**Kick-off memo: 7-inch FPV quadcopter frame for filming**

Small film crews fly an action camera through places where a large drone can't go. Fixed cameras spoil their shots: as the craft speeds up, it leans forward and films the ground. We want a frame kit, built up with bought electronics, whose cameras the pilot can pitch in flight.

We are a small workshop for light-alloy and plastic parts. We can't cut carbon-fibre laminate, and our printers take no soft materials.

**Targets**
- 300 craft a year. Our own parts cost at most 220 euros a craft, with tooling spread over the first two years.
- Four given motors: 35 mm bell, four M3 holes on a 19 mm circle, 178 mm propellers, 23 N of thrust each. At full thrust no motor moves more than 1 mm.
- At most 370 mm wide without propellers, to fit the crews' bags.
- 850 g without battery, action camera and propellers.
- Action camera: 160 g, 72 mm wide, held by two 3 mm fingers 3 mm apart and an M5 screw. Pilot's camera: 20 mm wide, M2 side screws.
- Both cameras pitch together, the pilot's from 25° up to 20° down, in half a second.
- Digital video unit: 33.5 mm square, 13 mm high, M2 holes 25.5 mm apart. It gives off 8 W and needs moving air.
- Flight boards: M3 on a 30.5 mm square.
- Battery: 22.2 V, 700 g, XT60 plug; 45 A flown hard, 180 A for seconds. Each pack is taped to a plate 53.5 mm wide and 2 mm thick, with two 9.3 mm holes 25 mm apart.
- Packs are changed without tools. At most 20 N of finger force releases them from the frame, and they stay in place under a 10 g rearward pull.
- A broken arm can be changed with hand tools and without soldering.
- Used outdoors in dry weather; lands on tarmac and short grass.

## Design

**What the frame has to carry**

At its target mass the craft takes off at about 1.75 kg: 850 g, pack, camera and some 35 g of propellers. Full thrust is 4 × 23 = 92 N, which gives 53 m/s². The pack pulls rearward with 0.7 × 98 = 69 N at 10 g. X points forward and Y left, from the frame's centre.

**Decisions**

1. **Propellers beside a wide camera.** The action camera stands close to the propellers' height and reaches 36 mm to each side.
   - With the front motors at y = ±130, the tips would pass 5 mm from it. At ±147 they pass 22 mm away, and the craft is about 330 mm wide.
   - The rear motors only have to clear the pack, so they stand at ±130.
   - With 186 mm fore and aft, front and rear propellers clear each other by 9 mm.

2. **Stiff arms without carbon.** The arms are 7075-T6 plate, 8 mm thick, with 5.5 mm cross bores along the neutral axis.
   - Solid 5 mm plate would bend 23 × 124³ / (3 × 71,700 × 146) = 1.4 mm at the rear motor, which is too much.
   - The bored 8 mm arm, taken as bored all along, bends about 0.5 mm. Over the bored length it's lighter than the 5 mm plate, since the bores take out some 40%.
   - Stress at the innermost bore is 23 × 115 × 4 / 444 = 24 MPa, so stiffness decides, not strength.

3. **Arms that come off but don't swing.** A one-piece frame would be scrapped with one broken arm, so there are four arms, clamped between a 2.5 mm mid plate and a 3 mm deck.
   - M3 screws in 3.2 mm holes leave play. A front arm's outer screw and its locating pin are 24 mm apart, so its motor could still swing 0.2 / 24 × 131 = 1.1 mm each way.
   - A slit laminate key at the centre takes this up. One screw draws an aluminium cone into it and spreads it against all four roots.
   - The rear arms have one root screw each. A brace with dovetail ends ties them together.

4. **A 20 mm bay.** The two flight boards fill it: their screws end 0.5 mm under the mid plate. The tilt servo is also 20 mm high, so it lies in a 0.5 mm recess in the bottom plate and clears the mid plate by 0.5 mm.

5. **The whole nose tilts.** With boards, regulator and servo in it, the bay has no gap 33.5 mm long left for the video unit. So one printed head holds both cameras, the video unit and its antennas. Only the unit's supply and data lead crosses the pivot, in a loop. Air enters at the head's fork, runs along the unit's fins and leaves by slots in the flanks and back.

6. **Belt drive.** A servo on the pivot would stand beside the 44 mm wide head, with its 60 g about 42 mm off centre and exposed to knocks. A belt lets it lie in the bay.
   - Need: the camera's centre is at most 28 mm fore or aft of the pivot, so 0.16 × 53 × 0.028 = 0.24 N m. The head's own parts add an estimated 0.1 N m.
   - Supply: 1.57 N m at stall through 30 to 36 teeth gives 1.88 N m, taken as 1.8 N m peak after losses. A third of stall, 0.6 N m, is taken as lasting.
   - At stall the belt pulls 1.57 / 0.00955 = 164 N. A laminate strut on two small bearings holds the axes 35 mm apart and relieves the servo's shaft. Its length also sets the belt's tension.

7. **Bearings that can't walk out.** The head turns on two 5 × 10 × 4 bearings in 4 mm nose brackets. A press fit this light can come out slightly loose, so each bearing sits against a 0.5 mm lip. Both lips are inboard, and a 13 mm spacer between the inner rings lets them hold the head both ways.

8. **A pack that slides in and clicks.** A strap holds by friction: at 0.3, 69 N would need a squeeze of 230 N on a soft pack. Here the pack's plate slides in from behind under two rails, which lap it by 3.75 mm a side. Two nylon studs rise into its holes.
   - The studs ride on a 0.8 mm stainless leaf, which is spring and hinge in one.
   - It is bent 5.5° upward before fitting, so that the deck holds it under load. 5 N on the tab behind the deck starts it, and 14 N frees the pack.
   - The price is stress: 14 × 88 / (14 × 0.8² / 6) = 825 MPa across the tongue.

9. **Printed nylon, not moulds.** Twelve nylon designs at, say, 4,000 euros a mould would add 48,000 / 600 = 80 euros a craft, over a third of the cost aim. They are printed from powder. Only the two soft designs are moulded, since we can't print them.

**Making**

- Arms, brace, deck, mid and bottom plates, front bracket and servo plate: routed from 7075 plate and anodised. Inside corners take the cutter's radius, and tab slots have relieved corners.
- Nose brackets: 7075, milled and bored in one set-up, with the bearing seat masked from anodising.
- Release handle: laser-cut 7075. Leaf: laser-cut 301 strip with a tensile strength of 1,500 MPa, then bent.
- Rails, strut and arm lock: routed phenolic laminate.
- Head, cover, bumper, pulleys, studs, spacers, rear feet, holders and regulator tray: PA12 powder prints. Bores that matter are drilled in a jig.
- Antenna clips and front feet: moulded TPU.
- Axle, cone, sleeve and bearing spacer: turned aluminium. The small pulley's hub is broached, since its spline is too fine to print.
- Regulator board: FR4, 7.4 V for the servo.
- Bought: motors, servo, belt, bearings, flight boards, radio and video parts, standoffs and screws.

**Wires**

- Two 12 AWG leads run from the plug to the speed controller. A tray holds them down and shields them from the regulator's pins. Under it they lie on whole plate: the bottom plate's windows start 1.2 mm outboard of them, since an edge there could chafe them through.
- Motor leads wind round the arms under cloth tape and reach the speed controller from below the arms.
- The video lead passes an 8 mm eye in the left nose bracket. Its loop pays out 9 mm as the head tilts.

**Assembly**

1. Bottom plate: standoffs, rear feet and flight boards. Plug in the flight controller before the speed controller covers it, then solder the pack's and motors' leads.
2. Plug holder, regulator, loose servo, and nose brackets with bumper and spacer.
3. Mid plate, front bracket and nose screws.
4. Cone and lock, then arms and latch, which pins hold until the deck is on.
5. Deck with brace and receiver under it, then rails, motors and tape.
6. Head on its axle; then small pulley, belt and strut. Lock the servo last, where the strut has set it.
7. Front feet. First power-up is without propellers.

To change an arm, take out 19 screws (rails and deck), lift the deck, unwind the tape and move the motor over by its four screws. The leads stay soldered. On a rear arm, the antenna's ties are cut too, and on the left front arm those of the satellite receiver.

**Check against the brief**

- Motor movement, 1 mm: to be tested. The arm alone bends about 0.5 mm; the give of the plates at its root comes on top.
- Width, 370 mm: met, about 330 mm.
- Mass, 850 g: **missed**. The estimate is about 940 g before wires. This is the price of aluminium where carbon would serve. At least 90 g and the weight of the wires would have to go, so we ask the buyer: may arms and plates be bought in ready-cut carbon, with mass, stiffness and cost worked out afresh, or is the heavier craft acceptable?
- Pitch, 25° up to 20° down: met, 30° up to 25° down.
- Half a second: met on the servo's rating, 55 / 310 = 0.18 s; to be timed with the camera on.
- Motor, camera, video unit, board and pack interfaces: met. Motor holes lie on a 19 mm circle, the 3.1 mm finger slots 6 mm apart between centres, with an M5 insert. The pilot's camera has 20.4 mm, the video unit and boards have holes 25.5 and 30.5 mm apart, and the pack's plate has a way 54 mm wide and 2.5 mm high, with 9 mm studs 25 mm apart.
- Cooling of 8 W: to be tested.
- Current: the plug's 60 A rating covers 45 A. The 180 A bursts exceed it and are to be tested. If the plug overheats, we must ask the buyer for a larger one.
- Pack change without tools: met, by sliding plate and tab.
- Finger force, 20 N: not shown yet. The calculated 14 N leaves out friction and the strip's tolerance, so it's to be measured; above 20 N the leaf has to be reshaped.
- 10 g rearward pull, 69 N: to be tested. The studs are estimated to start moving at 96 N.
- Arm change: met, with hand tools only and the leads left soldered.
- Dry weather, tarmac and short grass: to be tested. Bay and bearings are unsealed, and the lowest parts clear flat ground by 2.5 mm.
- Cost, 220 euros: not costed. Before release our own parts must be priced, with both moulds spread over 600 craft. Printed nylon, only two moulds and routed plate serve it.
- 300 a year: these processes suit it.

Weak spots: the leaf's worst point is estimated at 985 MPa, so it needs hard strip and a cycling test. Full-hard 301 may yield at 965 MPa, and a snapped leaf can let the pack fall in flight; so the strip is ordered with a tensile strength of 1,500 MPa, of which a leaf may use 0.7 × 1,500 = 1,050 MPa. That is only 7% above an estimate, so the cycling test must also show that the edges, which the laser softens, hold. If they fail, the tongue must be made longer. The nose screws stand over air and take only 0.35 N m. The pack has no fuse, so a chafed lead could start a fire. One that blew in flight would drop the craft, and such craft fly without; instead, the pack's leads are kept off the edges of the bottom plate's windows. The fire risk that remains is open, and the buyer has yet to be asked about it. The model below still lacks any saving in mass, and it can't be released without the buyer's answer on that.

design.py (build123d, millimetres) builds the pieces and their assembly, and ends with product, the parts list, where each made piece names the folder of its shop programs. Its other words: bodies: what moves as one, the first standing still; joins: how the copies of a body hold; joints: a tree, each at 0 in the pose drawn; stops: copies that meet at the end of a range; couples: gears, screws, belts and cables; cables: drawn only; order: each copy with the way it comes from, and how far; show: about six seconds of the product at work; limbs: a latch, tab or flap that bends as part of its piece; carries: the load of its use; yearly: how many are made in a year; spec: the ratings, loads, sizes and flows of such a product; drives: what moves each axis; tools: tool points with their payload; balances: it walks, flies, swims or balances. Part 1 of 3:

FILE: design.py
"""Tilt 7: a 7-inch filming quadcopter whose nose is pitched by a servo and a toothed belt. X is forward, Y left, Z up."""
from functools import cache
from math import acos, atan2, cos, degrees, pi, radians, sin, sqrt, tan

from build123d import *


SIDES = (1, -1)  # left, right
UP = (Align.CENTER, Align.CENTER, Align.MIN)
DOWN = (Align.CENTER, Align.CENTER, Align.MAX)

# Sheets and levels
SHEET_T, DECK_T, ARM_T, BRACKET_T, SERVO_PLATE_T, LEAF_T = 2.5, 3, 8, 4, 2, 0.8
FOOT_H, BAY_H, RAIL_GAP = 5.5, 20, 2.5
BAY_Z = FOOT_H + SHEET_T
MID_Z = BAY_Z + BAY_H
ARM_Z = MID_Z + SHEET_T
DECK_Z = ARM_Z + ARM_T
DECK_TOP = DECK_Z + DECK_T
RAIL_Z = DECK_TOP + RAIL_GAP

# Holes
M2_CLEAR, M3_CLEAR, M2_SINK, M3_SINK, PRESS_NUT_HOLE = 2.2, 3.2, 4.5, 6.72, 4.2
PRINT_PLAY = 0.3
TAB_PLAY, THICKNESS_PLAY, CUTTER_RELIEF = 0.1, 0.25, 1.05  # along a tab, across its raw sheet, and the radius in inside corners
PIN_D, PIN_L, NUT_H = 3, 8, 1.5  # spring pins and press nuts

# Arms: motor centre and heading of the left one
FRONT = (93, 147, 68.5)
REAR = (-93, 130, 130.5)
NECK_U, NECK_HALF, ROOT_U, ROOT_HALF = -30, 6, -130, 8
MOTOR_PCD, SHAFT_RELIEF_D = 19, 12
BORE_D, BORE_PITCH, BORE_START = 5.5, 7, -31  # cross bores along the neutral axis, under the tape
FRONT_BORES = [BORE_START - k * BORE_PITCH for k in range(13)]
REAR_BORES = FRONT_BORES[:1] + FRONT_BORES[4:]  # none beside the brace's dovetail
ROOT_GAP = 0.1  # between a root and the centre line
BRACE_X, BRACE_W, BRACE_END = -69.5, 8, 84.5
KNUCKLE_NECK, KNUCKLE_TIP, KNUCKLE_L, KNUCKLE_PLAY = 1.9, 3.6, 7.5, 0.1
LOCK_X, LOCK_L, LOCK_W, LOCK_SLIT, LOCK_WEB, LOCK_REACH = 20, 16, 21, 3.4, 1.5, 23
CONE_MOUTH, CONE_ANGLE, CONE_H, CONE_PROUD, CONE_RIM, CONE_HEX = 9, 60, 4, 0.6, 1, 10

# Screw places on the left side
FRONT_ROOT_SCREW, FRONT_POST = (44.5, 25), (48, 13)
REAR_ROOT_SCREW = (-6.5, 29)
LEAF_POST, TAIL_POST, BRACE_SCREW, NOSE_SCREW = (-11, 12.5), (-72.5, 24), (-68.5, 12), (97, 14.3)
FRONT_PIN, REAR_PIN, SPACER_PIN = (32.5, 4.5), (6.5, 12), (-1, 3.5)
POST_D, LONG_POST_L = 5, 30

# Deck and battery latch
DECK_BACK, DECK_FRONT, DECK_HALF = -77, 54.5, 35.5
RAIL_FRONT, RAIL_INNER, RAIL_SCREW_Y, RAIL_SCREW_X = 45.5, 23, 30, (-60.5, -27.5, 23.5)
DECK_POCKET_DEPTH = 2
# Rails and studs take the pack's own plate, which travels with the pack: 53.5 wide, 2 thick, two 9.3 holes at the studs' pitch
STUD, STUD_D = (-35.5, 12.5), 9
LEAF_ROOT, LEAF_HALF, LEAF_SLIT, LEAF_END = -4.5, 7, 2, -41
LEAF_WAIST, LEAF_BAR = (-11, -20), -31  # the tongue widens from its waist to the root and to the studs' bar
LEAF_HINGE, LATCH_SWING = -16.5, 10  # the centre of the leaf's bend; the studs sink 2.7
LEAF_SET = 5.5  # the free leaf is bent up there, and the deck holds it flat: 5 N on the tab start it and 14 N free the pack
HANDLE_END, HANDLE_HALF, TAB_HALF, HANDLE_SPACER_H = -103, 7, 12.5, 5
LEAF_Z = DECK_Z - LEAF_T
HANDLE_Z = LEAF_Z - HANDLE_SPACER_H - SHEET_T
STUD_H, STUD_INSERT_L = DECK_T + 2.3, 5

# Bay
BAY_HALF, NOSE_FRONT, MID_BACK = 22.5, 103, -15
OUTRIGGER, OUTRIGGER_ANGLE, PADDLE_L, PADDLE_W = (64.5, 36.5), 55, 12, 9
STACK_X, STACK_PITCH = 17, 30.5
PCB_T, GROMMET_LIP, STACK_SPACER_H = 1.6, 2, 3.5
GROMMET_H = PCB_T + 2 * GROMMET_LIP
FC_Z = BAY_Z + GROMMET_LIP
ESC_Z = FC_Z + GROMMET_H + STACK_SPACER_H
ESC_L, ESC_W, PAD_PITCH, PAD_GROUP, SUPPLY_PAD_Y = 44, 42, 4.5, 7, 7.3
REGULATOR_X, REGULATOR_L, REGULATOR_W, REGULATOR_CORNER, REGULATOR_LIFT = -48.5, 33, 30, 2, 7
SOCKET_Y, INLET_PITCH, OUTLET_PITCH = 8.7, 2, 2.5  # JST PH in and JST EH out, so that they can't be swapped
REGULATOR_HOLES = [(-13.3, 11.8), (-13.3, -11.8), (13.3, 0)]
PLUG_X, PLUG_L, PLUG_W, PLUG_H, PLUG_PITCH = -80, 16, 15.8, 8.2, 7.2  # XT60
CAPACITOR_X, CAPACITOR_D, CAPACITOR_L = -20, 10, 20
RECEIVER, RECEIVER_Z = (-53.3, 18.5), DECK_Z + DECK_POCKET_DEPTH
PACK_LEAD_D, PACK_LEAD_Y, TRAY_H, TRAY_BRIDGE = 4, 6.8, 4.9, (-44, -33)

# Tilt drive
PIVOT_X, PIVOT_Z, CENTRES = 112, 39, 35
SERVO_L, SERVO_W, SERVO_H, SERVO_NOSE, SERVO_FACE = 40, 40.5, 20, 10, -22  # a twin-shaft robot servo, which has no lugs
SERVO_RELIEF, SERVO_SLIDE = 0.5, 0.6  # it lies in a recess, clear of the mid plate, and slides either way to take the belt
SERVO_Z = BAY_Z - SERVO_RELIEF + SERVO_H / 2
SERVO_X = PIVOT_X - sqrt(CENTRES ** 2 - (PIVOT_Z - SERVO_Z) ** 2)
SERVO_BACK, SERVO_IDLE = SERVO_NOSE - SERVO_L, SERVO_FACE + SERVO_W
SERVO_HOLES = [(SERVO_BACK + 2.2, 0), (SERVO_BACK + 9, 7), (SERVO_BACK + 9, -7)]  # for its own tapping screws, alike in both end faces
STUB_D, SERVO_PLATE_X, SERVO_TAB = 6, (52.5, 79.5), (64, 75)
SPLINE_D, SPLINE_ROOT, SPLINE_TEETH, SPLINE_L = 5.9, 5.3, 25, 5  # the 25T servo spline
SPLINE_DEPTH, SPLINE_PLAY = 4, 0.02  # in the pulley's hub
BELT_PITCH, BELT_W, BELT_BACK, PITCH_LINE, TOOTH_H, TOOTH_R = 2, 10, 0.63, 0.254, 0.75, 0.555  # GT2
SMALL_TEETH, LARGE_TEETH, PULLEY_FACE = 30, 36, -34.5
BELT_SLOPE = degrees(atan2(PIVOT_Z - SERVO_Z, PIVOT_X - SERVO_X))
PIVOT_BEARING, STRUT_BEARING, MOTOR_BEARING = (5, 10, 4), (3, 6, 2.5), (4, 9, 4)  # MR105, MR63, 684
BEARING_SEAT, SEAT_LIP, LIP_BORE, LEAD_IN = PIVOT_BEARING[1] - 0.01, 0.5, 8.8, 0.3  # bored for a press fit down to a lip
WASHER_D, WASHER_T, SHIM_T, STRUT_W, GLUE_LINE = 7, 0.5, 0.2, 9, 0.05
COLLAR_Y, LAND_D = PULLEY_FACE - 0.2, 4.2  # axle and sleeve end in a collar, with a land for the strut's inner rings
STRUT_Y = COLLAR_Y - WASHER_T - SHIM_T
AXLE_D, AXLE_END, AXLE_THREAD, SHANK_D, DRIVE_HEX = 4.99, 16.5, 8, 5.97, 10
AXLE_BORE, SPACER_D, LEFT_BORE, RIGHT_BORE = 5.1, 7, 5, 6
DOG_R, DOG_PLAY, SPOKE_W, SPOKE_ANGLE, HEAD_PULLEY_W = (4.2, 7.4), 0.15, 1.6, 25, BELT_W + 0.4
BRACKET_IN, BRACKET_BACK, BRACKET_TAB = 6, 95, (98.2, 101.2)  # the shoulders behind the tabs stand beside the nose screws
BRACKET_OUT = BRACKET_IN + BRACKET_T
LIP_Y = BRACKET_IN + SEAT_LIP  # both lips lie inboard, so that they hold the head both ways
BEARING_FACES = (LIP_Y + PIVOT_BEARING[2], -LIP_Y)  # the left face of each pivot bearing
AXLE_SHOULDER = BEARING_FACES[1] - PIVOT_BEARING[2]
FORK_HALF = BEARING_FACES[0] + 0.5
BUMPER_PEG, PEG_D = (110.6, 30), 3
CABLE_EYE, EYE_D, EYE_LIP = (101.5, 22.5), 8, 1  # passes a six-way JST SH plug, 7 x 2.8, and takes a grommet
# The tail lies on the plate with the pilot's camera 30 degrees up; from there it sweeps to 25 down. The action camera is
# clamped 5 higher on its mount, which gives the 35 up to level that the craft is flown with.
TILT_RANGE = 55

# Head, about its pivot; u runs along the camera's axis, w across it
CAMERA_ANGLE, CAMERA_W, CAMERA_U, CAMERA_SCREW_U = 30, 7.4, 12.5, 21
CAMERA_WIDTH, CAMERA_HEIGHT, CAMERA_SCREWS, SPARE_SCREWS = 20, 21.2, 8, 2.7
HEAD_HALF, HOOD_U, HOOD_END, EDGE_R = 13, 23, 32.8, 3.5
AXLE_SEAT, HUB_LEFT = 19.7, 22.4
CAMERA_SEAT = HEAD_HALF - 1  # the screws' heads are sunk so that they go 2 mm into the camera
TAIL_BACK, TAIL_HALF, HUB_R, SHOULDER_R, TAIL_WALL, COVER_T = -55.5, 22, 8, 6.5, 1.4, 1.5
CROWN = [(0.7, 8, 9), (1.4, 11.2, 13.5), (1.9, 14.3, 18), (2.1, 17.5, 23)]  # the roof over the air duct: rise, and how far in from flank and back
MOUNT, FINGER_R, FINGER_SLOT, FINGER_PITCH = (4.5, 22.5), 7.8, 3.1, 6  # the two-finger action camera mount
THUMB_SEAT, THUMB_D, MOUNT_INSERT_L = 7, 10, 7  # the camera's M5 x 18 thumb screw goes 5 into the insert
VTX_X, VTX_SIZE, VTX_H, VTX_PITCH = -29.5, 33.5, 13, 25.5
COVER_SCREWS = [(VTX_X - 20.5, -16.5), (VTX_X + 22, 16.5)]
EXHAUST_W, EXHAUST_PITCH, EXHAUST_Z = 2.2, 3.6, (-4, 6.8)  # three slots in the back
VENT_X, VENT_PITCH, VENTS, VENT_LEAN = -46.3, 4.1, 7, 25
ANTENNA_FOOT, ANTENNA_LEAN, ANTENNA_SPLAY = (-43, 18.4, 5.8), 31.3, 9.2
TUBE_D, TUBE_SEAT, TUBE_END, STEM_D, STEM_H, CLIP_AT, CLIP_D, CLIP_H = 4, 3.5, 108, 8, 21, 9.5, 10.8, 13.5
STEM_FLARE = [(-3.5, 7), (2, 4.9), (9, 3.8)]  # height on the post, radius
COAX_Y, COAX_Z, SOCKET_D, CLIP_BORE, CLIP_LIP = 9, 3.5, 4.2, 7.4, 3.7

# Motor, from the face that stands on the arm
BELL_R, BELL_Z, RING_Z, CAP_Z, HUB_TOP, SHAFT_TOP, NUT_Z = 17.6, 5, 7.8, 17.3, 25, 40, 33
STATOR_R, STATOR_Z, STATOR_H, SLOTS, POLES, SPOKES = 14, 7, 10, 12, 14, 6
BEARING_LEVELS = (1.5, 13)

# What rides on the arms; u runs outward from the motor, so inboard is negative
LEAD_D, TAPE_T, TAPE_START = 2, 0.5, -19
TAPE_END, LEADS_OUT, WRAP_L = -122, -107, 21
FRONT_WRAP, REAR_WRAP = (-31, 1), (-25, -1)  # where the leads start round the arm, and by which side: 1 is the back
DIPOLE_U, DIPOLE_L, DIPOLE_HUB_D, DIPOLE_TIES, TIE_SLANT = -44, 158, 5, (-32, -57), 18
GPS_U, GPS_SIZE, GPS_H, GPS_TIE = -85, 18, 7, 12.5
TIE_W, TIE_T = 2.5, 1
TAPE_LIE = 0.2  # how far the tape stands off a flat face
GPS_Z = ARM_T + TAPE_LIE + TAPE_T
LEAD_ROOM = LEAD_D + 0.1
DIPOLE_Z = -(LEAD_ROOM + TAPE_T + DIPOLE_HUB_D / 2)


# Sketches and places that several pieces share

def polar(r, angle):
    return r * cos(radians(angle)), r * sin(radians(angle))


def both(*points):
    """Places on the left side, with their twins on the right."""
    return [(x, side * y) for x, y in points for side in SIDES]


def square(pitch, x=0):
    return both((x - pitch / 2, pitch / 2), (x + pitch / 2, pitch / 2))


def outline(corners):
    """A face through corners (x, y) or (x, y, radius)."""
    with BuildSketch() as face:
        with BuildLine():
            FilletPolyline(*[c[:2] for c in corners], radius=[c[2] if len(c) > 2 else 0 for c in corners], close=True)
        make_face()
    flat = face.sketch.face()
    return flat if flat.normal_at().Z > 0 else -flat


def mirrored(half):
    """The corners of a left half, followed by those of the right half."""
    return half + [(c[0], -c[1], *c[2:]) for c in reversed(half) if c[1]]


def turned(corners):
    """A solid of revolution about Z through corners (r, z) or (r, z, radius)."""
    with BuildPart() as solid:
        with BuildSketch(Plane.XZ):
            add(outline(corners))
        revolve(axis=Axis.Z)
    return solid.part


def ring(bore, outside, height, z=0):
    return turned([(bore / 2, z), (outside / 2, z), (outside / 2, z + height), (bore / 2, z + height)])


def arm_half(u):
    return NECK_HALF + (ROOT_HALF - NECK_HALF) * max(0, (u - NECK_U) / (ROOT_U - NECK_U))


def on_arm(arm, x, y, *radius):
    """A place of the craft in the left arm's own coordinates."""
    c, s = polar(1, arm[2])
    return (x - arm[0]) * c + (y - arm[1]) * s, (y - arm[1]) * c - (x - arm[0]) * s, *radius


def arm_place(arm, side, z=ARM_Z):
    return Location((arm[0], side * arm[1], z), (0, 0, side * arm[2]))


def tab_slot(tab, y, thickness):
    """The slot for an upright's tab, with its corners relieved for the cutter."""
    length, width = tab[1] - tab[0] + TAB_PLAY, thickness + THICKNESS_PLAY
    with BuildSketch() as slot:
        with Locations((sum(tab) / 2, y)):
            Rectangle(length, width)
            with GridLocations(length - 1.4, width - 1.4, 2, 2):
                Circle(CUTTER_RELIEF)
    return slot.sketch


def tab_slots():
    """For the two nose brackets and the servo plate."""
    return [*[tab_slot(BRACKET_TAB, side * (BRACKET_IN + BRACKET_T / 2), BRACKET_T) for side in SIDES], tab_slot(SERVO_TAB, SERVO_IDLE + SERVO_PLATE_T / 2, SERVO_PLATE_T)]


def panel(x0, x1, y0, y1, radius=2.1):
    return outline([(x0, y0, radius), (x1, y0, radius), (x1, y1, radius), (x0, y1, radius)])


def cross_bore(u):
    return Plane.XZ.shift_origin((u, 0, ARM_T / 2))


MOTOR_HOLES = [polar(MOTOR_PCD / 2, 45 + 90 * k) for k in range(4)]
RAIL_SCREWS = [(x, RAIL_SCREW_Y) for x in RAIL_SCREW_X]
DECK_SCREWS = [(LOCK_X, 0), *both(FRONT_ROOT_SCREW, FRONT_POST, REAR_ROOT_SCREW, LEAF_POST, TAIL_POST, BRACE_SCREW)]
PAD = [(-24, NECK_HALF, 20), (-8.5, 15, 7), (0, 11.4, 5), (13.4, 15.4, 7), (17.4, 0, 22)]
PAD_CORNERS = PAD + [(u, -v, r) for u, v, r in reversed(PAD[:-1])]



@cache
def make_front_arm():
    root = [(52.3, 19.5, 6), (52.3, ROOT_GAP, 1), (LOCK_X + LOCK_L / 2, ROOT_GAP, 1), (LOCK_X + LOCK_L / 2, 12, 3), (34, 17.5, 8)]
    window = [(36.5, 3, 2.1), (49.5, 3, 2.1), (49.5, 8.5, 2.1), (36.5, 8.5, 2.1)]
    with BuildPart() as arm:
        with BuildSketch():
            add(outline(PAD_CORNERS + [on_arm(FRONT, *c) for c in root]))
            add(outline([on_arm(FRONT, *c) for c in window]), mode=Mode.SUBTRACT)
        extrude(amount=ARM_T)
        with Locations(*MOTOR_HOLES, on_arm(FRONT, *FRONT_ROOT_SCREW), on_arm(FRONT, *FRONT_POST), on_arm(FRONT, *FRONT_PIN)):
            Hole(M3_CLEAR / 2)
        Hole(SHAFT_RELIEF_D / 2)
        with Locations(*[cross_bore(u) for u in FRONT_BORES]):
            Cylinder(BORE_D / 2, 3 * ROOT_HALF, mode=Mode.SUBTRACT)
    return arm.part


def knuckle(play):
    """The dovetail on the left end of the brace, from its front side round to its back."""
    half = [(KNUCKLE_NECK + play, BRACE_END, 1.6), (KNUCKLE_TIP + play, BRACE_END + KNUCKLE_L + play, 1.6)]
    return [(BRACE_X + x, y, r) for x, y, r in half] + [(BRACE_X - x, y, r) for x, y, r in reversed(half)]


@cache
def make_rear_arm():
    root = [(LOCK_X - LOCK_L / 2, 19.8, 4), (LOCK_X - LOCK_L / 2, ROOT_GAP, 1), (6.7, ROOT_GAP, 3)]
    gusset = [(-62.6, BRACE_END, 1.6), *knuckle(KNUCKLE_PLAY), (-75.5, BRACE_END, 1.5), (-75.5, 100.2, 4)]
    with BuildPart() as arm:
        with BuildSketch():
            add(outline(PAD_CORNERS + [on_arm(REAR, *c) for c in root + gusset]))
        extrude(amount=ARM_T)
        with Locations(*MOTOR_HOLES, on_arm(REAR, *REAR_ROOT_SCREW), on_arm(REAR, *REAR_PIN)):
            Hole(M3_CLEAR / 2)
        Hole(SHAFT_RELIEF_D / 2)
        with Locations(*[cross_bore(u) for u in REAR_BORES]):
            Cylinder(BORE_D / 2, 3 * ROOT_HALF, mode=Mode.SUBTRACT)
    return arm.part


def brace_pockets():
    """Faces and depths: the way for the release handle, and a channel on each side."""
    channels = [panel(BRACE_X - 2.5, BRACE_X + 2.5, side * 30, side * (BRACE_END - 3)) for side in SIDES]
    return [(panel(BRACE_X - BRACE_W, BRACE_X + BRACE_W + 2, -HANDLE_HALF - 0.5, HANDLE_HALF + 0.5), SHEET_T), *[(face, ARM_T - 1.5) for face in channels]]


@cache
def make_rear_brace():
    front, back, notch = BRACE_X + BRACE_W / 2, BRACE_X - BRACE_W / 2, POST_D / 2 + 0.3
    x, y = TAIL_POST
    with BuildPart() as brace:
        with BuildSketch():
            add(outline(mirrored([(front + 2.5, 25, 4), (front, 29, 4), (front, BRACE_END), *knuckle(0), (back, BRACE_END),
                                  (back, y + notch), (x + notch, y + notch, 2.5), (x + notch, y - notch, 2.5), (back, y - notch)])))
        extrude(amount=ARM_T)
        with Locations(*both(BRACE_SCREW)):
            Hole(PRESS_NUT_HOLE / 2)
        for face, depth in brace_pockets():
            extrude(face, depth, mode=Mode.SUBTRACT)
    return brace.part


@cache
def make_arm_lock():
    x, y, bow = LOCK_L / 2, LOCK_W / 2, LOCK_SLIT / 2 + LOCK_WEB
    half = [(bow, LOCK_REACH, 3), (bow, y, 1.6), (x, y, 1), (x, -y, 1), (bow, -y, 1.6), (bow, -LOCK_REACH, 3)]
    with BuildPart() as lock:
        with BuildSketch():  # two jaws with a bow at each end, so that the cone spreads them evenly against all four arms
            add(outline(half + [(-u, v, r) for u, v, r in reversed(half)]))
            SlotOverall(2 * (LOCK_REACH - LOCK_WEB), LOCK_SLIT, rotation=90, mode=Mode.SUBTRACT)
        extrude(amount=ARM_T)
        Cone(CONE_MOUTH / 2, 0, CONE_MOUTH / 2 / tan(radians(CONE_ANGLE / 2)), align=UP, mode=Mode.SUBTRACT)
    return lock.part


def deck_outline(grow):
    return outline(mirrored([(DECK_FRONT + grow, 21, 8), (47 + grow, DECK_HALF + grow, 7), (DECK_BACK, DECK_HALF + grow, 6)]))


def deck_pockets():
    """Faces and depths, in the underside, clear of where arms, brace, leaf and nuts bear."""
    sides = [face for s in SIDES for face in (panel(-55, -33, s * 26.7, s * 33.5), panel(8, 18, s * 26.7, s * 33.5),
                                              outline([(x, s * y, 2.1) for x, y in ((14, 6.5), (26, 6.5), (32, 24.7), (11, 24.7))]))]
    faces = [panel(-63, -43.5, -25, 25), panel(-41.5, -30.5, -5.5, 5.5), panel(-28.5, -17, -24.7, 24.7), panel(-15, -6.5, -7, 7), panel(30, 51, -6.5, 6.5), *sides]
    return [(face, DECK_POCKET_DEPTH) for face in faces]


@cache
def make_deck():
    with BuildPart() as deck:
        with BuildSketch():
            add(deck_outline(0))
            with Locations(*both((STUD[0] - 0.6, STUD[1]))):  # the studs swing back as they sink
                SlotCenterToCenter(1.2, STUD_D + 0.8, mode=Mode.SUBTRACT)
        extrude(amount=DECK_T)
        with Locations(Plane.XY.offset(DECK_T)):
            with Locations(*DECK_SCREWS):
                CounterSinkHole(M3_CLEAR / 2, M3_SINK / 2, counter_sink_angle=90)
        with Locations(*both(*RAIL_SCREWS)):
            Hole(PRESS_NUT_HOLE / 2)
        for face, depth in deck_pockets():
            extrude(face, depth, mode=Mode.SUBTRACT)
    return deck.part


def cone_pocket():
    """Face and depth: it keeps the cone washer from turning and from dropping into the bay."""
    return panel(LOCK_X - 6.3, LOCK_X + 6.3, -(CONE_HEX + 0.3) / 2, (CONE_HEX + 0.3) / 2), CONE_PROUD + CONE_RIM + 0.1


@cache
def make_mid_plate():
    with BuildPart() as plate:
        with BuildSketch():
            add(outline(mirrored([(NOSE_FRONT, 18.5, 3), (90, BAY_HALF, 20), (58, BAY_HALF, 8), (51, 31.5, 5), (41, 31.5, 5), (35, 24, 8),
                                  (12, 24, 16), (-4, 38, 6), (MID_BACK, 30, 5)])))
            add(tab_slots(), mode=Mode.SUBTRACT)
            add(panel(57, 87, -13, 13, 5), mode=Mode.SUBTRACT)  # air for the transmitter's underside
        extrude(amount=SHEET_T)
        with Locations(*both(FRONT_POST, LEAF_POST)):
            Hole(M3_CLEAR / 2)
        with Locations(*both(FRONT_ROOT_SCREW, REAR_ROOT_SCREW)):
            Hole(PRESS_NUT_HOLE / 2)
        with Locations(*both(FRONT_PIN, REAR_PIN, SPACER_PIN)):
            Hole(PIN_D / 2)
        face, depth = cone_pocket()
        extrude(Pos(0, 0, SHEET_T) * face, -depth, mode=Mode.SUBTRACT)
        with Locations(Plane.XY.offset(SHEET_T)):
            with Locations(*both(NOSE_SCREW)):
                CounterSinkHole(M3_CLEAR / 2, M3_SINK / 2, counter_sink_angle=90)
    return plate.part


def on_outrigger(along, across, radius):
    c, s = polar(1, OUTRIGGER_ANGLE)
    return OUTRIGGER[0] + along * c - across * s, OUTRIGGER[1] + along * s + across * c, radius


PADDLE_NECK, PADDLE_HEEL = 3, 1 - PADDLE_L / 2
REGULATOR_SCREWS = [(REGULATOR_X + x, y) for x, y in REGULATOR_HOLES]


def paddle(grow, heel_r):
    """The end of an outrigger, which the front foot wraps: corners along and across it."""
    l, w = PADDLE_L / 2 + grow, PADDLE_W / 2 + grow
    return [(PADDLE_HEEL - grow, -w, heel_r), (l, -w, 3 + grow), (l, w, 3 + grow), (PADDLE_HEEL - grow, w, heel_r)]


def servo_recess():
    """Face and depth."""
    return panel(SERVO_X + SERVO_BACK - SERVO_SLIDE - 0.5, BRACKET_BACK, SERVO_FACE - 2.2, SERVO_IDLE + 0.3), SERVO_RELIEF


@cache
def make_bottom_plate():
    neck = [(-12, -PADDLE_NECK, 2), (PADDLE_HEEL, -PADDLE_NECK, CUTTER_RELIEF), *paddle(0, 0.3), (PADDLE_HEEL, PADDLE_NECK, CUTTER_RELIEF)]
    outrigger = [on_outrigger(*c) for c in neck]
    with BuildPart() as plate:
        with BuildSketch():
            add(outline(mirrored([(NOSE_FRONT, 16.5, 4), (88, BAY_HALF, 20), (66, BAY_HALF, 2), *outrigger, (51.5, BAY_HALF, 5), (-62, BAY_HALF, 8),
                                  (-70, 29, 4), (-77.5, 28, 4), (-77.5, 15, 4), (PLUG_X - PLUG_L / 2, 11, 3)])))
            add(tab_slots(), mode=Mode.SUBTRACT)
            for side in SIDES:
                add(panel(-54, -17, side * 10, side * 14.5, 2), mode=Mode.SUBTRACT)  # outboard of the pack's leads, which would chafe on an edge
            add([panel(61, 87, -13, 13, 5), panel(-3, 42, -10, 10, 5)], mode=Mode.SUBTRACT)
        extrude(amount=SHEET_T)
        face, depth = servo_recess()
        extrude(Pos(0, 0, SHEET_T) * face, -depth, mode=Mode.SUBTRACT)
        with Locations(*both(TAIL_POST, NOSE_SCREW, FRONT_POST, LEAF_POST), *square(STACK_PITCH, STACK_X)):
            Hole(M3_CLEAR / 2)
        with Locations(*REGULATOR_SCREWS):
            Hole(M2_CLEAR / 2)
    return plate.part


def nut_seats():
    """Faces and depths: the nose screws' nuts lie flush in the front bracket's underside."""
    return [(Pos(p) * Face(Wire.make_circle(3.4)), NUT_H) for p in both(NOSE_SCREW)]


@cache
def make_front_bracket():
    with BuildPart() as bracket:
        with BuildSketch():
            add(outline(mirrored([(NOSE_FRONT, 19.2, 4), (92, 19.2, 4)])))
        extrude(amount=DECK_T)
        with Locations(*both(NOSE_SCREW)):
            Hole(PRESS_NUT_HOLE / 2)
        for face, depth in nut_seats():
            extrude(face, depth, mode=Mode.SUBTRACT)
    return bracket.part


BRACKET_LOBE = 7.5
BRACKET_EDGE = [(102.8, BAY_Z), (117.2, 19.6, 10), (PIVOT_X + BRACKET_LOBE - 1, 30, 20)]
TAB_LOW, TAB_TOP = FOOT_H + 0.2, ARM_Z - 0.2


def tab_roots(tab):
    """Where the cutter's reliefs lie, so that an upright's shoulders seat."""
    return [(x, z) for x in (tab[0] - 0.7, tab[1] + 0.7) for z in (BAY_Z - 0.7, MID_Z + 0.7)]


@cache
def make_nose_bracket():
    """The left one, drawn in the craft's X and Z."""
    back, front = BRACKET_TAB
    top, left = PIVOT_Z + BRACKET_LOBE, PIVOT_X - BRACKET_LOBE
    with BuildPart() as bracket:
        with BuildSketch():
            add(outline([(BRACKET_BACK, BAY_Z), (back, BAY_Z), (back, TAB_LOW, 0.5), (front, TAB_LOW, 0.5), (front, BAY_Z), *BRACKET_EDGE,
                         (PIVOT_X + BRACKET_LOBE + 0.6, top, 7), (left, top, 7), (left, MID_Z), (front, MID_Z),
                         (front, TAB_TOP, 0.5), (back, TAB_TOP, 0.5), (back, MID_Z), (BRACKET_BACK, MID_Z)]))
            with Locations(*tab_roots(BRACKET_TAB), (left - 0.7, MID_Z + 0.7)):
                Circle(CUTTER_RELIEF, mode=Mode.SUBTRACT)
            with Locations(Location((103.3, 15.2), 38), Location((111.4, 23), 58)):
                SlotOverall(7, 3, mode=Mode.SUBTRACT)
        extrude(amount=BRACKET_T)
        with Locations(Plane((PIVOT_X, PIVOT_Z, 0), z_dir=(0, 0, -1))):
            CounterBoreHole(LIP_BORE / 2, BEARING_SEAT / 2, BRACKET_T - SEAT_LIP)
            CounterSinkHole(LIP_BORE / 2, BEARING_SEAT / 2 + LEAD_IN, counter_sink_angle=90)
        with Locations(BUMPER_PEG):
            Hole(PEG_D / 2)
        with Locations(CABLE_EYE):
            Hole(EYE_D / 2)
    return bracket.part


@cache
def make_right_nose_bracket():
    """Its bearing seat opens to the right."""
    with BuildPart() as bracket:
        add(make_nose_bracket())
        mirror(about=Plane.XY, mode=Mode.REPLACE)
    return bracket.part


@cache
def make_servo_plate():
    """Drawn in the craft's X and Z. It stands tabbed between the plates, and holds the servo by its idle face."""
    (back, front), (a, b) = SERVO_PLATE_X, SERVO_TAB
    with BuildPart() as plate:
        with BuildSketch():
            add(outline([(back, BAY_Z, 1), (a, BAY_Z), (a, TAB_LOW, 0.5), (b, TAB_LOW, 0.5), (b, BAY_Z), (front, BAY_Z, 1),
                         (front, MID_Z, 1), (b, MID_Z), (b, TAB_TOP, 0.5), (a, TAB_TOP, 0.5), (a, MID_Z), (back, MID_Z, 1)]))
            with Locations(*tab_roots(SERVO_TAB)):
                Circle(CUTTER_RELIEF, mode=Mode.SUBTRACT)
            with Locations(*[(SERVO_X + x, SERVO_Z + z) for x, z in SERVO_HOLES]):
                SlotCenterToCenter(2 * SERVO_SLIDE, 2.6, mode=Mode.SUBTRACT)
        extrude(amount=SERVO_PLATE_T)
    return plate.part


@cache
def make_rail():
    with BuildPart() as rail:
        with BuildSketch():
            add(outline([(DECK_BACK, RAIL_INNER, 5), (RAIL_FRONT, RAIL_INNER, 0.5), (RAIL_FRONT, DECK_HALF, 5), (DECK_BACK, DECK_HALF, 5)]))
        extrude(amount=SHEET_T)
        with Locations(*RAIL_SCREWS):
            Hole(M3_CLEAR / 2)
    return rail.part


def leaf_root():
    """The left half of the leaf's clamped end: a nose between the rear arms, and an ear on each post."""
    ear = LEAF_POST[1] + 4
    return [(6, 0, 2), (-8.1, ear, 3), (MID_BACK, ear, 3.5), (MID_BACK, LEAF_HALF + LEAF_SLIT, 0.5)]


@cache
def make_leaf_spring():
    ear, wide = LEAF_HALF + LEAF_SLIT, STUD[1] + STUD_D / 2
    slit = [(LEAF_ROOT - 3.5, ear, 3), (LEAF_ROOT, ear + 1, 0.45), (LEAF_ROOT, ear, 0.45)]  # it turns outward, so that its end lies beside the bend
    tongue = [(LEAF_ROOT - 1.8, ear - 1.2, 5), (LEAF_WAIST[0], LEAF_HALF, 18), (LEAF_WAIST[1], LEAF_HALF, 8), (LEAF_BAR, wide, 4), (LEAF_END, wide, 4)]
    with BuildPart() as leaf:
        with BuildSketch():
            add(outline(mirrored(leaf_root() + slit + tongue)))
        extrude(amount=LEAF_T)
        with Locations(*both(LEAF_POST, STUD)):
            Hole(M3_CLEAR / 2)
    return leaf.part


@cache
def make_release_handle():
    wide = STUD[1] + STUD_D / 2
    with BuildPart() as handle:
        with BuildSketch():
            add(outline(mirrored([(STUD[0] + STUD_D / 2, wide, 4), (LEAF_END - 1, wide, 4), (-54, HANDLE_HALF, 8), (-87, HANDLE_HALF, 4),
                                  (-92, TAB_HALF, 4), (HANDLE_END, TAB_HALF, 4.5)])))
            add([panel(-47, -35, -7.5, 7.5, 3), panel(-76, -51, -3, 3)], mode=Mode.SUBTRACT)
        extrude(amount=SHEET_T)
        with Locations(*both(STUD)):
            Hole(M3_CLEAR / 2)
    return handle.part


@cache
def make_bearing_stiffener():
    """Its length tensions the belt. The two bearings are bonded into its hollow ends, so that it goes on as one."""
    with BuildPart() as strut:
        with BuildSketch():
            RectangleRounded(CENTRES - 1, STRUT_W, 0.5)
            with GridLocations(CENTRES, 0, 2, 1):
                Circle((STRUT_BEARING[1] + GLUE_LINE) / 2, mode=Mode.SUBTRACT)
        extrude(amount=SHEET_T)
    return strut.part


# Turned pieces

def cone_r(z):
    """The radius of the lock's seat, z above its mouth."""
    return CONE_MOUTH / 2 - z * tan(radians(CONE_ANGLE / 2))


@cache
def make_cone_washer():
    with BuildPart() as washer:
        with BuildSketch(Plane.XZ):
            add(outline([(0, -CONE_PROUD), (cone_r(-CONE_PROUD), -CONE_PROUD), (cone_r(CONE_H - CONE_PROUD), CONE_H - CONE_PROUD), (0, CONE_H - CONE_PROUD)]))
        revolve(axis=Axis.Z)
        with BuildSketch(Plane.XY.offset(-CONE_PROUD)):
            RegularPolygon(CONE_HEX / 2, 6, major_radius=False)
        extrude(amount=-CONE_RIM)
        Hole(1.5)  # tapped M3, so that the lock is set from the deck with one key
    return washer.part


AXLE_DRILL, AXLE_CHAMFER = AXLE_THREAD + 2, 0.3
COLLAR = [(SHANK_D / 2, COLLAR_Y), (WASHER_D / 2, COLLAR_Y), (WASHER_D / 2, STRUT_Y + SHIM_T), (LAND_D / 2, STRUT_Y + SHIM_T), (LAND_D / 2, STRUT_Y), (0, STRUT_Y)]


@cache
def make_pivot_axle():
    """Z is the craft's Y. The left screw draws cheek, inner rings and spacer against its shoulder; the right cheek and the pulley float on its shank."""
    r = AXLE_D / 2
    with BuildPart() as axle:
        add(turned([(0, AXLE_END), (r - AXLE_CHAMFER, AXLE_END), (r, AXLE_END - AXLE_CHAMFER), (r, AXLE_SHOULDER), (SHANK_D / 2, AXLE_SHOULDER), *COLLAR]))
        with Locations(Plane.XY.offset(AXLE_END), Plane((0, 0, STRUT_Y), (1, 0, 0), (0, 0, -1))):
            Hole(1.5, AXLE_THREAD)
            Hole(1.25, AXLE_DRILL)
    return axle.part


@cache
def make_pulley_sleeve():
    """Z is the craft's Y. It takes the pulley screw's load from the strut's bearing to the end of the spline, past the nylon."""
    r, end = SHANK_D / 2, SERVO_FACE - SPLINE_L
    with BuildPart() as sleeve:
        add(turned([(0, end), (r - AXLE_CHAMFER, end), (r, end - AXLE_CHAMFER), *COLLAR]))
        with Locations((0, 0, end)):
            Hole(M3_CLEAR / 2)
    return sleeve.part


@cache
def make_bearing_spacer():
    """Stands between the inner rings, so that the axle's screw doesn't load the balls."""
    with BuildPart() as spacer:
        Cylinder(SPACER_D / 2, 2 * LIP_Y)
        Hole(AXLE_BORE / 2)
        chamfer(spacer.edges().filter_by(GeomType.CIRCLE).group_by(SortBy.RADIUS)[0], AXLE_CHAMFER)
    return spacer.part


# Printed and moulded pieces

LOOK = Location((0, 0, 0), (0, -CAMERA_ANGLE, 0))
LOOK_SIDE = Plane.XZ.rotated((0, -CAMERA_ANGLE, 0))
CAMERA_AXIS = Plane(LOOK * Plane.YZ.shift_origin((0, 0, CAMERA_W)).location)


def antenna_plane(side):
    """On the head, with Z along the antenna and X pointing outboard."""
    way = Vector(-sin(radians(ANTENNA_LEAN)), side * tan(radians(ANTENNA_SPLAY)), cos(radians(ANTENNA_LEAN))).normalized()
    return Plane((ANTENNA_FOOT[0], side * ANTENNA_FOOT[1], ANTENNA_FOOT[2]), Vector(0, side, 0) - way * (side * way.Y), way)


def camera_side(side, y):
    """On the head's flank, with Z outward and Y across the camera's axis."""
    return Plane(LOOK * Plane((CAMERA_SCREW_U, side * y, CAMERA_W), (1, 0, 0), (0, side, 0)).location)


def tail_body(inset, front):
    """The transmitter's housing with its round shoulders, or with an inset the room in it."""
    def plan(flank, back):
        x, y = TAIL_BACK + inset + back, TAIL_HALF - inset - flank
        return outline(mirrored([(front, y), (x, y, 3 - inset)]))
    r, spring = SHOULDER_R - inset, HUB_R - SHOULDER_R
    shoulder = [(spring + up, r - out, r - out) for out, up in (polar(r, angle) for angle in range(0, 76, 15))]
    crown = shoulder[-1:] + [(HUB_R + rise - inset, flank - inset, back - inset) for rise, flank, back in CROWN]
    with BuildPart() as body:
        with BuildSketch(Plane.XY.offset(-HUB_R)):
            add(plan(0, 0))
        extrude(amount=HUB_R + spring)
        for levels in (shoulder, crown):
            for z, flank, back in levels:
                with BuildSketch(Plane.XY.offset(z)):
                    add(plan(flank, back))
            loft()
    return body.part


def dogs(play, angle):
    """Four sectors: the head's dogs, or with play the pulley's windows."""
    with BuildSketch() as sectors:
        Circle(DOG_R[1] + play)
        Circle(DOG_R[0] - play, mode=Mode.SUBTRACT)
        for turn in (0, 90):
            Rectangle(2 * HUB_R, SPOKE_W + 2 * (DOG_PLAY - play), rotation=angle + turn, mode=Mode.SUBTRACT)
    return sectors.sketch


@cache
def make_camera_head():
    low, high = CAMERA_W - 14.1, CAMERA_W + 14.1
    profile = outline([(-7.6, 0), (-6.6, 31.2, 10), (13, 31.2, 6), (19, high, 6), (HOOD_U, high), (HOOD_U, low), (-2, low)])
    with BuildPart() as block:
        extrude(LOOK_SIDE * profile, HEAD_HALF, both=True)
        flanks = block.edges().filter_by(lambda e: abs(abs(e.center().Y) - HEAD_HALF) < 0.01)
        fillet([e for e in flanks if LOOK_SIDE.to_local_coords(e.center()).X < HOOD_U - 0.1 and e.center().length > HUB_R], EDGE_R)
        with BuildSketch(CAMERA_AXIS.offset(HOOD_U)):
            RectangleRounded(2 * HEAD_HALF, high - low, EDGE_R)
        with BuildSketch(CAMERA_AXIS.offset(HOOD_END)):
            RectangleRounded(CAMERA_WIDTH + 3.2, CAMERA_HEIGHT + 4.4, EDGE_R)
        loft()
    with BuildPart() as flare:  # the flanks swell out into the hub
        half = [(HUB_R - 0.2, TAIL_HALF - 2), (HUB_R + 0.8, HEAD_HALF + 1.8, 4), (22, HEAD_HALF - 3.5)]
        add(turned([(0, TAIL_HALF - 2), *mirrored(half), (0, 2 - TAIL_HALF)]), rotation=(90, 0, 0))
        extrude(LOOK_SIDE * profile, TAIL_HALF, both=True, mode=Mode.INTERSECT)
    with BuildPart() as head:
        add(block.part)
        add(flare.part)
        add(tail_body(0, -1))
        with BuildSketch(Plane.XZ.offset(-HUB_LEFT)):  # the hub, which runs out into the tail's underside
            Circle(HUB_R)
            Rectangle(2, HUB_R, align=(Align.MAX, Align.MAX))
        extrude(amount=HUB_LEFT - PULLEY_FACE - HEAD_PULLEY_W)
        with BuildSketch(Plane.XZ.offset(-PULLEY_FACE)):  # they stand in the pulley's windows, flush with its face
            add(dogs(0, SPOKE_ANGLE))
        extrude(amount=-HEAD_PULLEY_W)
        for side in SIDES:
            with Locations(antenna_plane(side).offset(-3)):
                Cylinder(STEM_D / 2, STEM_H + 3, align=UP)
            for z, r in STEM_FLARE:  # each post blends into the roof
                with BuildSketch(antenna_plane(side).offset(z)):
                    with Locations((STEM_D / 2 - 0.3 - r, 0)):
                        Circle(r)
            loft()
        # the transmitter's room and the cover's seat
        add(tail_body(TAIL_WALL, VTX_X + 18), mode=Mode.SUBTRACT)
        with BuildSketch(Plane.XY.offset(-HUB_R)):
            add(panel(TAIL_BACK + 0.7, COVER_SCREWS[0][0] + 2.8, 0.7 - TAIL_HALF, COVER_SCREWS[0][1] + 2.8, 2.8))
        extrude(amount=8.5)
        with BuildSketch(Plane.XY.offset(-HUB_R)):
            add(cover_outline(0))
        extrude(amount=COVER_T, mode=Mode.SUBTRACT)
        with Locations(*[(x, y, COVER_T - HUB_R) for x, y in COVER_SCREWS]):
            Cylinder(1.5, 5.5, align=UP, mode=Mode.SUBTRACT)
        # the fork for the nose brackets, which also leads air over the transmitter, with a boss for the left bearing's inner ring
        with BuildSketch(Plane.XZ):
            add(outline([(VTX_X + 17, -HUB_R - 1), (16.5, -HUB_R - 1), (16.5, 2), (10, 8.5), (5.4, 15.6), (-1, 11.5), (-8, 10), (VTX_X + 17, 8)]))
        extrude(amount=FORK_HALF, both=True, mode=Mode.SUBTRACT)
        with Locations(Plane((0, BEARING_FACES[0], 0), z_dir=(0, 1, 0))):
            Cone(SPACER_D / 2, SPACER_D / 2 + 1.5, 1, align=UP)
        with BuildSketch(CAMERA_AXIS.offset(CAMERA_U - 0.3)):
            RectangleRounded(CAMERA_WIDTH + 0.4, CAMERA_HEIGHT + 0.6, 2)
        extrude(amount=HOOD_END, mode=Mode.SUBTRACT)
        for side in SIDES:
            with Locations(camera_side(side, CAMERA_SEAT)):
                with Locations(*both((0, CAMERA_SCREWS), (0, SPARE_SCREWS))):
                    CounterSinkHole(M2_CLEAR / 2 + 0.1, M2_SINK / 2, 3, 90)
        # the axle's bores and the left screw's seat
        with Locations(Plane.XZ.offset(-PULLEY_FACE - HEAD_PULLEY_W)):
            CounterSinkHole(RIGHT_BORE / 2, RIGHT_BORE / 2 + LEAD_IN, TAIL_HALF, 90)
        with Locations(Plane.XZ):
            Cylinder(LEFT_BORE / 2, AXLE_END + PRINT_PLAY, align=DOWN, mode=Mode.SUBTRACT)
        with Locations(Plane((0, HUB_LEFT, 0), z_dir=(0, 1, 0))):
            CounterBoreHole(M3_CLEAR / 2 + 0.1, WASHER_D / 2 + 0.2, HUB_LEFT - AXLE_SEAT, 6)
        # the action camera's mount
        u, w = MOUNT
        for side in SIDES:
            with BuildSketch(LOOK_SIDE.offset(side * FINGER_PITCH / 2)):
                add(outline([(u - 14, w - FINGER_R), (u + 3.8, w - FINGER_R, FINGER_R), (u + 19.3, w + 12), (u - 14, w + 12)]))
            extrude(amount=FINGER_SLOT / 2, both=True, mode=Mode.SUBTRACT)
        with Locations(LOOK_SIDE.offset(HEAD_HALF)):
            with Locations(MOUNT):
                CounterBoreHole(2.75, 3, MOUNT_INSERT_L, 2 * HEAD_HALF)
        with Locations(LOOK_SIDE.offset(-THUMB_SEAT)):
            with Locations(MOUNT):
                Cylinder(THUMB_D / 2, HEAD_HALF, align=DOWN, mode=Mode.SUBTRACT)
        # vents
        with BuildSketch(Plane.XZ):
            with Locations(*[(VENT_X + k * VENT_PITCH, -2) for k in range(VENTS)]):
                SlotOverall(8.2, 1.4, rotation=90 + VENT_LEAN)
        extrude(amount=TAIL_HALF, both=True, mode=Mode.SUBTRACT)
        with BuildSketch(Plane.YZ.offset(TAIL_BACK - 1)):
            with Locations(*[(k * EXHAUST_PITCH, sum(EXHAUST_Z) / 2) for k in (-1, 0, 1)]):
                SlotOverall(EXHAUST_Z[1] - EXHAUST_Z[0], EXHAUST_W, rotation=90)
        extrude(amount=SHOULDER_R + 3, mode=Mode.SUBTRACT)
        # antenna sockets, slit for the coaxial leads, and the leads' holes in the back
        for side in SIDES:
            with Locations(antenna_plane(side).offset(TUBE_SEAT)):
                Cylinder(SOCKET_D / 2, STEM_H, align=UP, mode=Mode.SUBTRACT)
                with Locations((STEM_D / 2 - 0.8, 0, -1.8)):
                    Box(STEM_D, 1.8, STEM_H, align=UP, mode=Mode.SUBTRACT)
            with Locations(Plane((TAIL_BACK, side * COAX_Y, COAX_Z), z_dir=(1, 0, 0))):
                Cylinder(2, 8, mode=Mode.SUBTRACT)
    return head.part


def cover_outline(play):
    back, front, half = TAIL_BACK + TAIL_WALL + play, VTX_X + 26 - play, TAIL_HALF - TAIL_WALL - play
    return outline(mirrored([(VTX_X + 17 - play, FORK_HALF + play), (front, FORK_HALF + play), (front, half, 1.6), (back, half, 1.6)]))


@cache
def make_transmitter_cover():
    with BuildPart() as cover:
        with BuildSketch():
            add(cover_outline(PRINT_PLAY))
            with Locations((VTX_X, 0)):
                for angle in (0, 90):  # the case's underside lies open to the air
                    RectangleRounded(27, 17.5, 2, rotation=angle, mode=Mode.SUBTRACT)
        extrude(amount=COVER_T)
        with Locations(*[Plane((x, y, 0), z_dir=(0, 0, -1)) for x, y in COVER_SCREWS + square(VTX_PITCH, VTX_X)]):
            CounterSinkHole(M2_CLEAR / 2 + 0.15, M2_SINK / 2, counter_sink_angle=90)
    return cover.part


@cache
def make_nose_bumper():
    skin = [(104.2, BAY_Z + 0.1), (118.6, 19, 11), (PIVOT_X + BRACKET_LOBE + 0.5, 30, 20), (PIVOT_X + BRACKET_LOBE + 1.6, PIVOT_Z)]
    with BuildPart() as bumper:
        with BuildSketch(Plane.XZ):  # the face, which laps the brackets' edges
            add(outline(skin + [(PIVOT_X, PIVOT_Z), (102, BAY_Z + 0.1)]))
        extrude(amount=BRACKET_OUT - 1.6, both=True)
        with BuildSketch(Plane.XZ):
            add(outline([(100, BAY_Z), *[(x + 0.1, *rest) for x, *rest in BRACKET_EDGE], (PIVOT_X + BRACKET_LOBE + 0.45, PIVOT_Z + 1), (100, PIVOT_Z + 1)]))
        extrude(amount=BRACKET_OUT, both=True, mode=Mode.SUBTRACT)
        with BuildSketch(Plane.XZ):  # the core, whose ring holds the bearing spacer until the axle goes in
            add(outline([(101.5, BAY_Z + 0.1), *skin, (107.5, PIVOT_Z), (107.5, 24, 2), (113, 21, 2)]))
            with Locations((PIVOT_X, PIVOT_Z)):
                Circle(BRACKET_LOBE - 1)
                Circle(SPACER_D / 2 + 0.5, mode=Mode.SUBTRACT)
        extrude(amount=BRACKET_IN - SEAT_LIP - 0.2, both=True)
        with Locations(Plane.XZ):
            with Locations(BUMPER_PEG):
                Cylinder((PEG_D - PRINT_PLAY) / 2, 2 * BRACKET_IN + 5)
        levels = bumper.edges().group_by(Axis.Y)  # a lead-in on both pegs
        chamfer(levels[0] + levels[-1], LEAD_IN)
    return bumper.part


def pulley_r(teeth):
    return teeth * BELT_PITCH / pi / 2 - PITCH_LINE


def toothed(teeth):
    with BuildSketch() as wheel:
        Circle(pulley_r(teeth))
        with PolarLocations(pulley_r(teeth) - TOOTH_H + TOOTH_R + 0.5, teeth):
            SlotCenterToCenter(1, 2 * TOOTH_R + 0.1, mode=Mode.SUBTRACT)
    return wheel.sketch


def spline_corners(play):
    return [polar((SPLINE_ROOT if k % 2 else SPLINE_D) / 2 + play, 180 * k / SPLINE_TEETH) for k in range(2 * SPLINE_TEETH)]


def spline(play):
    with BuildSketch() as star:
        Polygon(*spline_corners(play), align=None)
    return star.sketch


@cache
def make_pulley_hub():  # aluminium, since the spline is too fine to print
    with BuildPart() as hub:
        with BuildSketch():
            RegularPolygon(DRIVE_HEX / 2, 6, major_radius=False)
            add(spline(SPLINE_PLAY), mode=Mode.SUBTRACT)
        extrude(amount=SPLINE_DEPTH)
    return hub.part


@cache
def make_servo_pulley():
    """Z runs inboard from the outer face."""
    length = SERVO_FACE - PULLEY_FACE - SPLINE_L + SPLINE_DEPTH
    with BuildPart() as pulley:
        extrude(toothed(SMALL_TEETH), length)
        with BuildSketch(Plane.XY.offset(length)):
            RegularPolygon((DRIVE_HEX + PRINT_PLAY) / 2, 6, major_radius=False)
        extrude(amount=-SPLINE_DEPTH, mode=Mode.SUBTRACT)
        Hole((SHANK_D + PRINT_PLAY) / 2)
    return pulley.part

@cache
def make_head_pulley():
    """Z runs inboard from the outer face."""
    with BuildPart() as pulley:
        extrude(toothed(LARGE_TEETH), HEAD_PULLEY_W)
        with BuildSketch():
            add(dogs(DOG_PLAY, -SPOKE_ANGLE))
        extrude(amount=HEAD_PULLEY_W, mode=Mode.SUBTRACT)
        Hole((SHANK_D + PRINT_PLAY) / 2)
    return pulley.part


@cache
def make_antenna_clip():
    """A soft sleeve, stretched over the slit post and the antenna's tube."""
    r, bore, seat, draft = CLIP_D / 2, CLIP_BORE / 2, STEM_H - CLIP_AT, 0.06
    with BuildPart() as clip:
        with BuildSketch(Plane.XZ):
            add(outline([(bore + 0.6, 0), (r + draft, 0), (r - draft, CLIP_H, 1.5), (CLIP_LIP / 2, CLIP_H), (CLIP_LIP / 2, seat), (bore - draft, seat), (bore + draft, 0.8)]))
        revolve(axis=Axis.Z)
    return clip.part


@cache
def make_battery_stud():
    with BuildPart() as stud:
        Cylinder(STUD_D / 2, STUD_H, align=UP)
        fillet(stud.edges().sort_by(Axis.Z)[-1], 0.7)
        Hole(2)
    return stud.part


@cache
def make_spring_spacer():
    with BuildPart() as spacer:
        with BuildSketch():  # the leaf's tongue dips into the notch
            add(outline(mirrored(leaf_root() + [(LEAF_ROOT, LEAF_HALF + LEAF_SLIT, 1.2)])))
        extrude(amount=LEAF_Z - ARM_Z)
        with Locations(*both(LEAF_POST, SPACER_PIN)):
            Hole(M3_CLEAR / 2 + 0.05)
    return spacer.part


@cache
def make_rail_spacer():
    edge, inner = DECK_HALF - 0.2, RAIL_SCREW_Y - 3
    with BuildPart() as spacer:
        with BuildSketch():  # the hook at the front stops the battery plate
            add(outline([(-72, inner + 1.5), (-66, inner), (38, inner), (38, inner - 2), (41, inner - 2), (41, 29, 1), (44, 29, 1), (44, edge, 3), (-72, edge, 0.5)]))
        extrude(amount=RAIL_GAP)
        with Locations(*RAIL_SCREWS):
            Hole(M3_CLEAR / 2 + 0.1)
    return spacer.part


PLUG_GROOVE, PLUG_BACK = PLUG_X + 4.5, PLUG_X - PLUG_L / 2
HINGE_Z = LEAF_Z + LEAF_T / 2
HANDLE_STOP_Z = HINGE_Z - (LEAF_HINGE - PLUG_BACK) * tan(radians(LATCH_SWING)) - (HINGE_Z - HANDLE_Z) / cos(radians(LATCH_SWING))


@cache
def make_socket_holder():
    with BuildPart() as holder:
        with BuildSketch():
            add(outline(mirrored([(TAIL_POST[0] + 3, TAIL_POST[1]), (PLUG_BACK, TAIL_POST[1] - 1, 8)])))
        extrude(amount=HANDLE_STOP_Z - BAY_Z)  # its back edge stops the release handle
        with Locations(*both(TAIL_POST)):
            Cylinder(4.2, ARM_Z - BAY_Z - PRINT_PLAY, align=UP)
            Hole(POST_D / 2 + PRINT_PLAY)
            Cylinder(3 + PRINT_PLAY, WASHER_T + PRINT_PLAY, align=UP, mode=Mode.SUBTRACT)
        with BuildSketch():  # the plug's pocket, with a rib in each of its grooves
            with Locations((PLUG_X, 0)):
                Rectangle(2 * PLUG_L, PLUG_W + 0.4)
            with Locations(*both((PLUG_GROOVE, PLUG_W / 2))):
                Rectangle(3 - PRINT_PLAY, 1.3, mode=Mode.SUBTRACT)
        extrude(amount=PLUG_H + PRINT_PLAY, mode=Mode.SUBTRACT)
    return holder.part


FOOT_WALL, FOOT_TOP, FOOT_GRIP, THROAT = 2.3, BAY_Z + 1.1, 0.1, 2 * PADDLE_NECK + 0.2
FOOT_SLOT = SHEET_T - FOOT_GRIP


def foot_throat(reach):
    """The way in for the paddle, from reach behind the foot's centre."""
    with BuildPart() as throat:
        with BuildSketch(Plane.XY.offset(FOOT_H)):
            add(panel(-reach, PADDLE_L / 2, -THROAT / 2, THROAT / 2, 0))
        extrude(amount=FOOT_SLOT)
    return throat.part


def foot_wings():
    """The rooms for the paddle's two wings. They are cored through the sole, so that the hooks behind them are no undercut."""
    y, w = THROAT / 2, PADDLE_W / 2
    with BuildPart() as wings:
        for side in SIDES:
            for z, draft in ((0, 0.15), (FOOT_H + FOOT_SLOT, 0)):
                with BuildSketch(Plane.XY.offset(z)):
                    add(outline([(u, side * v) for u, v in ((PADDLE_HEEL - 0.7 - draft, y - draft), (5.7 + draft, y - draft), (5.7 + draft, y + 0.2 + draft), (4, w + draft),
                                                            (PADDLE_HEEL - draft, w + draft), (PADDLE_HEEL - draft, y + 0.85 + draft), (PADDLE_HEEL - 0.7 - draft, y + 0.15 + draft))]))
            loft(ruled=True)
    return wings.part


@cache
def make_front_foot():
    """A sock that is stretched over the paddle and hooks behind it. Z is 0 on the floor; X runs out along the outrigger."""
    with BuildPart() as foot:
        for z, grow in ((0, 1.4), (1.2, FOOT_WALL - 0.15), (FOOT_H, FOOT_WALL), (BAY_Z - 0.6, FOOT_WALL - 0.5), (FOOT_TOP, 0.7)):
            with BuildSketch(Plane.XY.offset(z)):
                add(outline(paddle(grow, 1 + grow)))
        loft(ruled=True)
        add([foot_throat(PADDLE_L), foot_wings()], mode=Mode.SUBTRACT)
    return foot.part


REAR_FOOT_SINK = 1.5


@cache
def make_rear_foot():
    with BuildPart() as foot:
        Cylinder(4.5, FOOT_H, align=UP)
        chamfer(foot.edges().sort_by(Axis.Z)[0], 0.3)
        with Locations(Plane((0, 0, REAR_FOOT_SINK), z_dir=(0, 0, -1))):
            CounterSinkHole(M3_CLEAR / 2, M3_SINK / 2, counter_sink_angle=90)
    return foot.part


GPS_FLANGE = [(-8.5, 0), (8.5, 0), (8.5, 5.5, 4), (-8.5, 5.5, 4)]


@cache
def make_gps_holder():
    with BuildPart() as holder:
        with BuildSketch(Plane.YZ):
            add(outline(GPS_FLANGE))
        extrude(amount=GPS_TIE + 2.5, both=True)
        with BuildSketch():
            RectangleRounded(GPS_SIZE + 2.6, GPS_SIZE + 2.6, 2)
        extrude(amount=GPS_H + 0.7)
        fillet(holder.faces().sort_by(Axis.Z)[-1].edges(), 0.6)
        with BuildSketch(Plane.XY.offset(1.5)):
            RectangleRounded(GPS_SIZE + 0.4, GPS_SIZE + 0.4, 1)
        extrude(amount=GPS_H, mode=Mode.SUBTRACT)
        with Locations((-GPS_TIE, 0, 1.5)):  # the lead's way out
            Box(8, 6, 3, align=UP, mode=Mode.SUBTRACT)
    return holder.part


@cache
def make_regulator_tray():
    """Carries the board on three posts. Its bridge holds the pack's two leads down, and shields them from the sockets' pins."""
    back, front = TRAY_BRIDGE
    (x, y), half = REGULATOR_SCREWS[0], REGULATOR_W / 2
    with BuildPart() as tray:
        with BuildSketch():
            add(panel(back, front + 0.5, -half, half, 2))
            for side in SIDES:
                add(panel(x, back + 1, side * (y - 1.2), side * half, 0))
        extrude(amount=TRAY_H)
        with Locations(*REGULATOR_SCREWS):
            Cylinder(2.5, REGULATOR_LIFT, align=UP)
            Hole(M2_CLEAR / 2 + 0.15)
        with BuildSketch(Plane.YZ.offset(back)):
            with Locations(*[(side * PACK_LEAD_Y, 0) for side in SIDES]):
                SlotOverall(2 * PACK_LEAD_D + 0.1, PACK_LEAD_D + 0.2, rotation=90)
        extrude(amount=front - back + 1, mode=Mode.SUBTRACT)
    return tray.part


@cache
def make_regulator_board():
    with BuildPart() as board:
        with BuildSketch():
            RectangleRounded(REGULATOR_L, REGULATOR_W, REGULATOR_CORNER)
        extrude(amount=PCB_T)
        with Locations(*REGULATOR_HOLES):
            Hole(M2_CLEAR / 2)
    return board.part


# Bought: the motor's parts

@cache
def make_motor_base():
    with BuildPart() as base:
        with BuildSketch():
            Circle(7.5)
            for angle in (45, 135):
                SlotCenterToCenter(MOTOR_PCD + 1, 6, rotation=angle)
        extrude(amount=4)
        Cylinder(5.5, STATOR_Z + STATOR_H, align=UP)
        Hole(4)
        with Locations((0, 0, BEARING_LEVELS[0] + MOTOR_BEARING[2])):
            Cylinder(MOTOR_BEARING[1] / 2, 6, align=DOWN, mode=Mode.SUBTRACT)
        with Locations((0, 0, BEARING_LEVELS[1])):
            Cylinder(MOTOR_BEARING[1] / 2, 6, align=UP, mode=Mode.SUBTRACT)
        with Locations(*MOTOR_HOLES):
            Hole(1.5)
    return base.part


@cache
def make_motor_stator():
    with BuildPart() as stator:
        with BuildSketch(Plane.XY.offset(STATOR_Z)):
            Circle(STATOR_R)
            Circle(STATOR_R - 0.9, mode=Mode.SUBTRACT)
            with PolarLocations(STATOR_R, SLOTS, 180 / SLOTS):
                Rectangle(3, 1.6, mode=Mode.SUBTRACT)
            with PolarLocations(10, SLOTS):
                Rectangle(7, 2)
            Circle(7.3)
            Circle(5.5, mode=Mode.SUBTRACT)
        extrude(amount=STATOR_H)
    return stator.part


@cache
def make_motor_winding():
    with BuildPart() as coil:
        with BuildSketch(Plane.YZ.offset(8)):
            RectangleRounded(4, STATOR_H + 3.4, 1.8)
            Rectangle(2, STATOR_H, mode=Mode.SUBTRACT)
        extrude(amount=4.8)
    with BuildPart() as winding:
        with Locations((0, 0, STATOR_Z + STATOR_H / 2)):
            with PolarLocations(0, SLOTS):
                add(coil.part)
        add(ring(16.8, 19.6, 1.2, STATOR_Z - 2.4))
    return winding.part
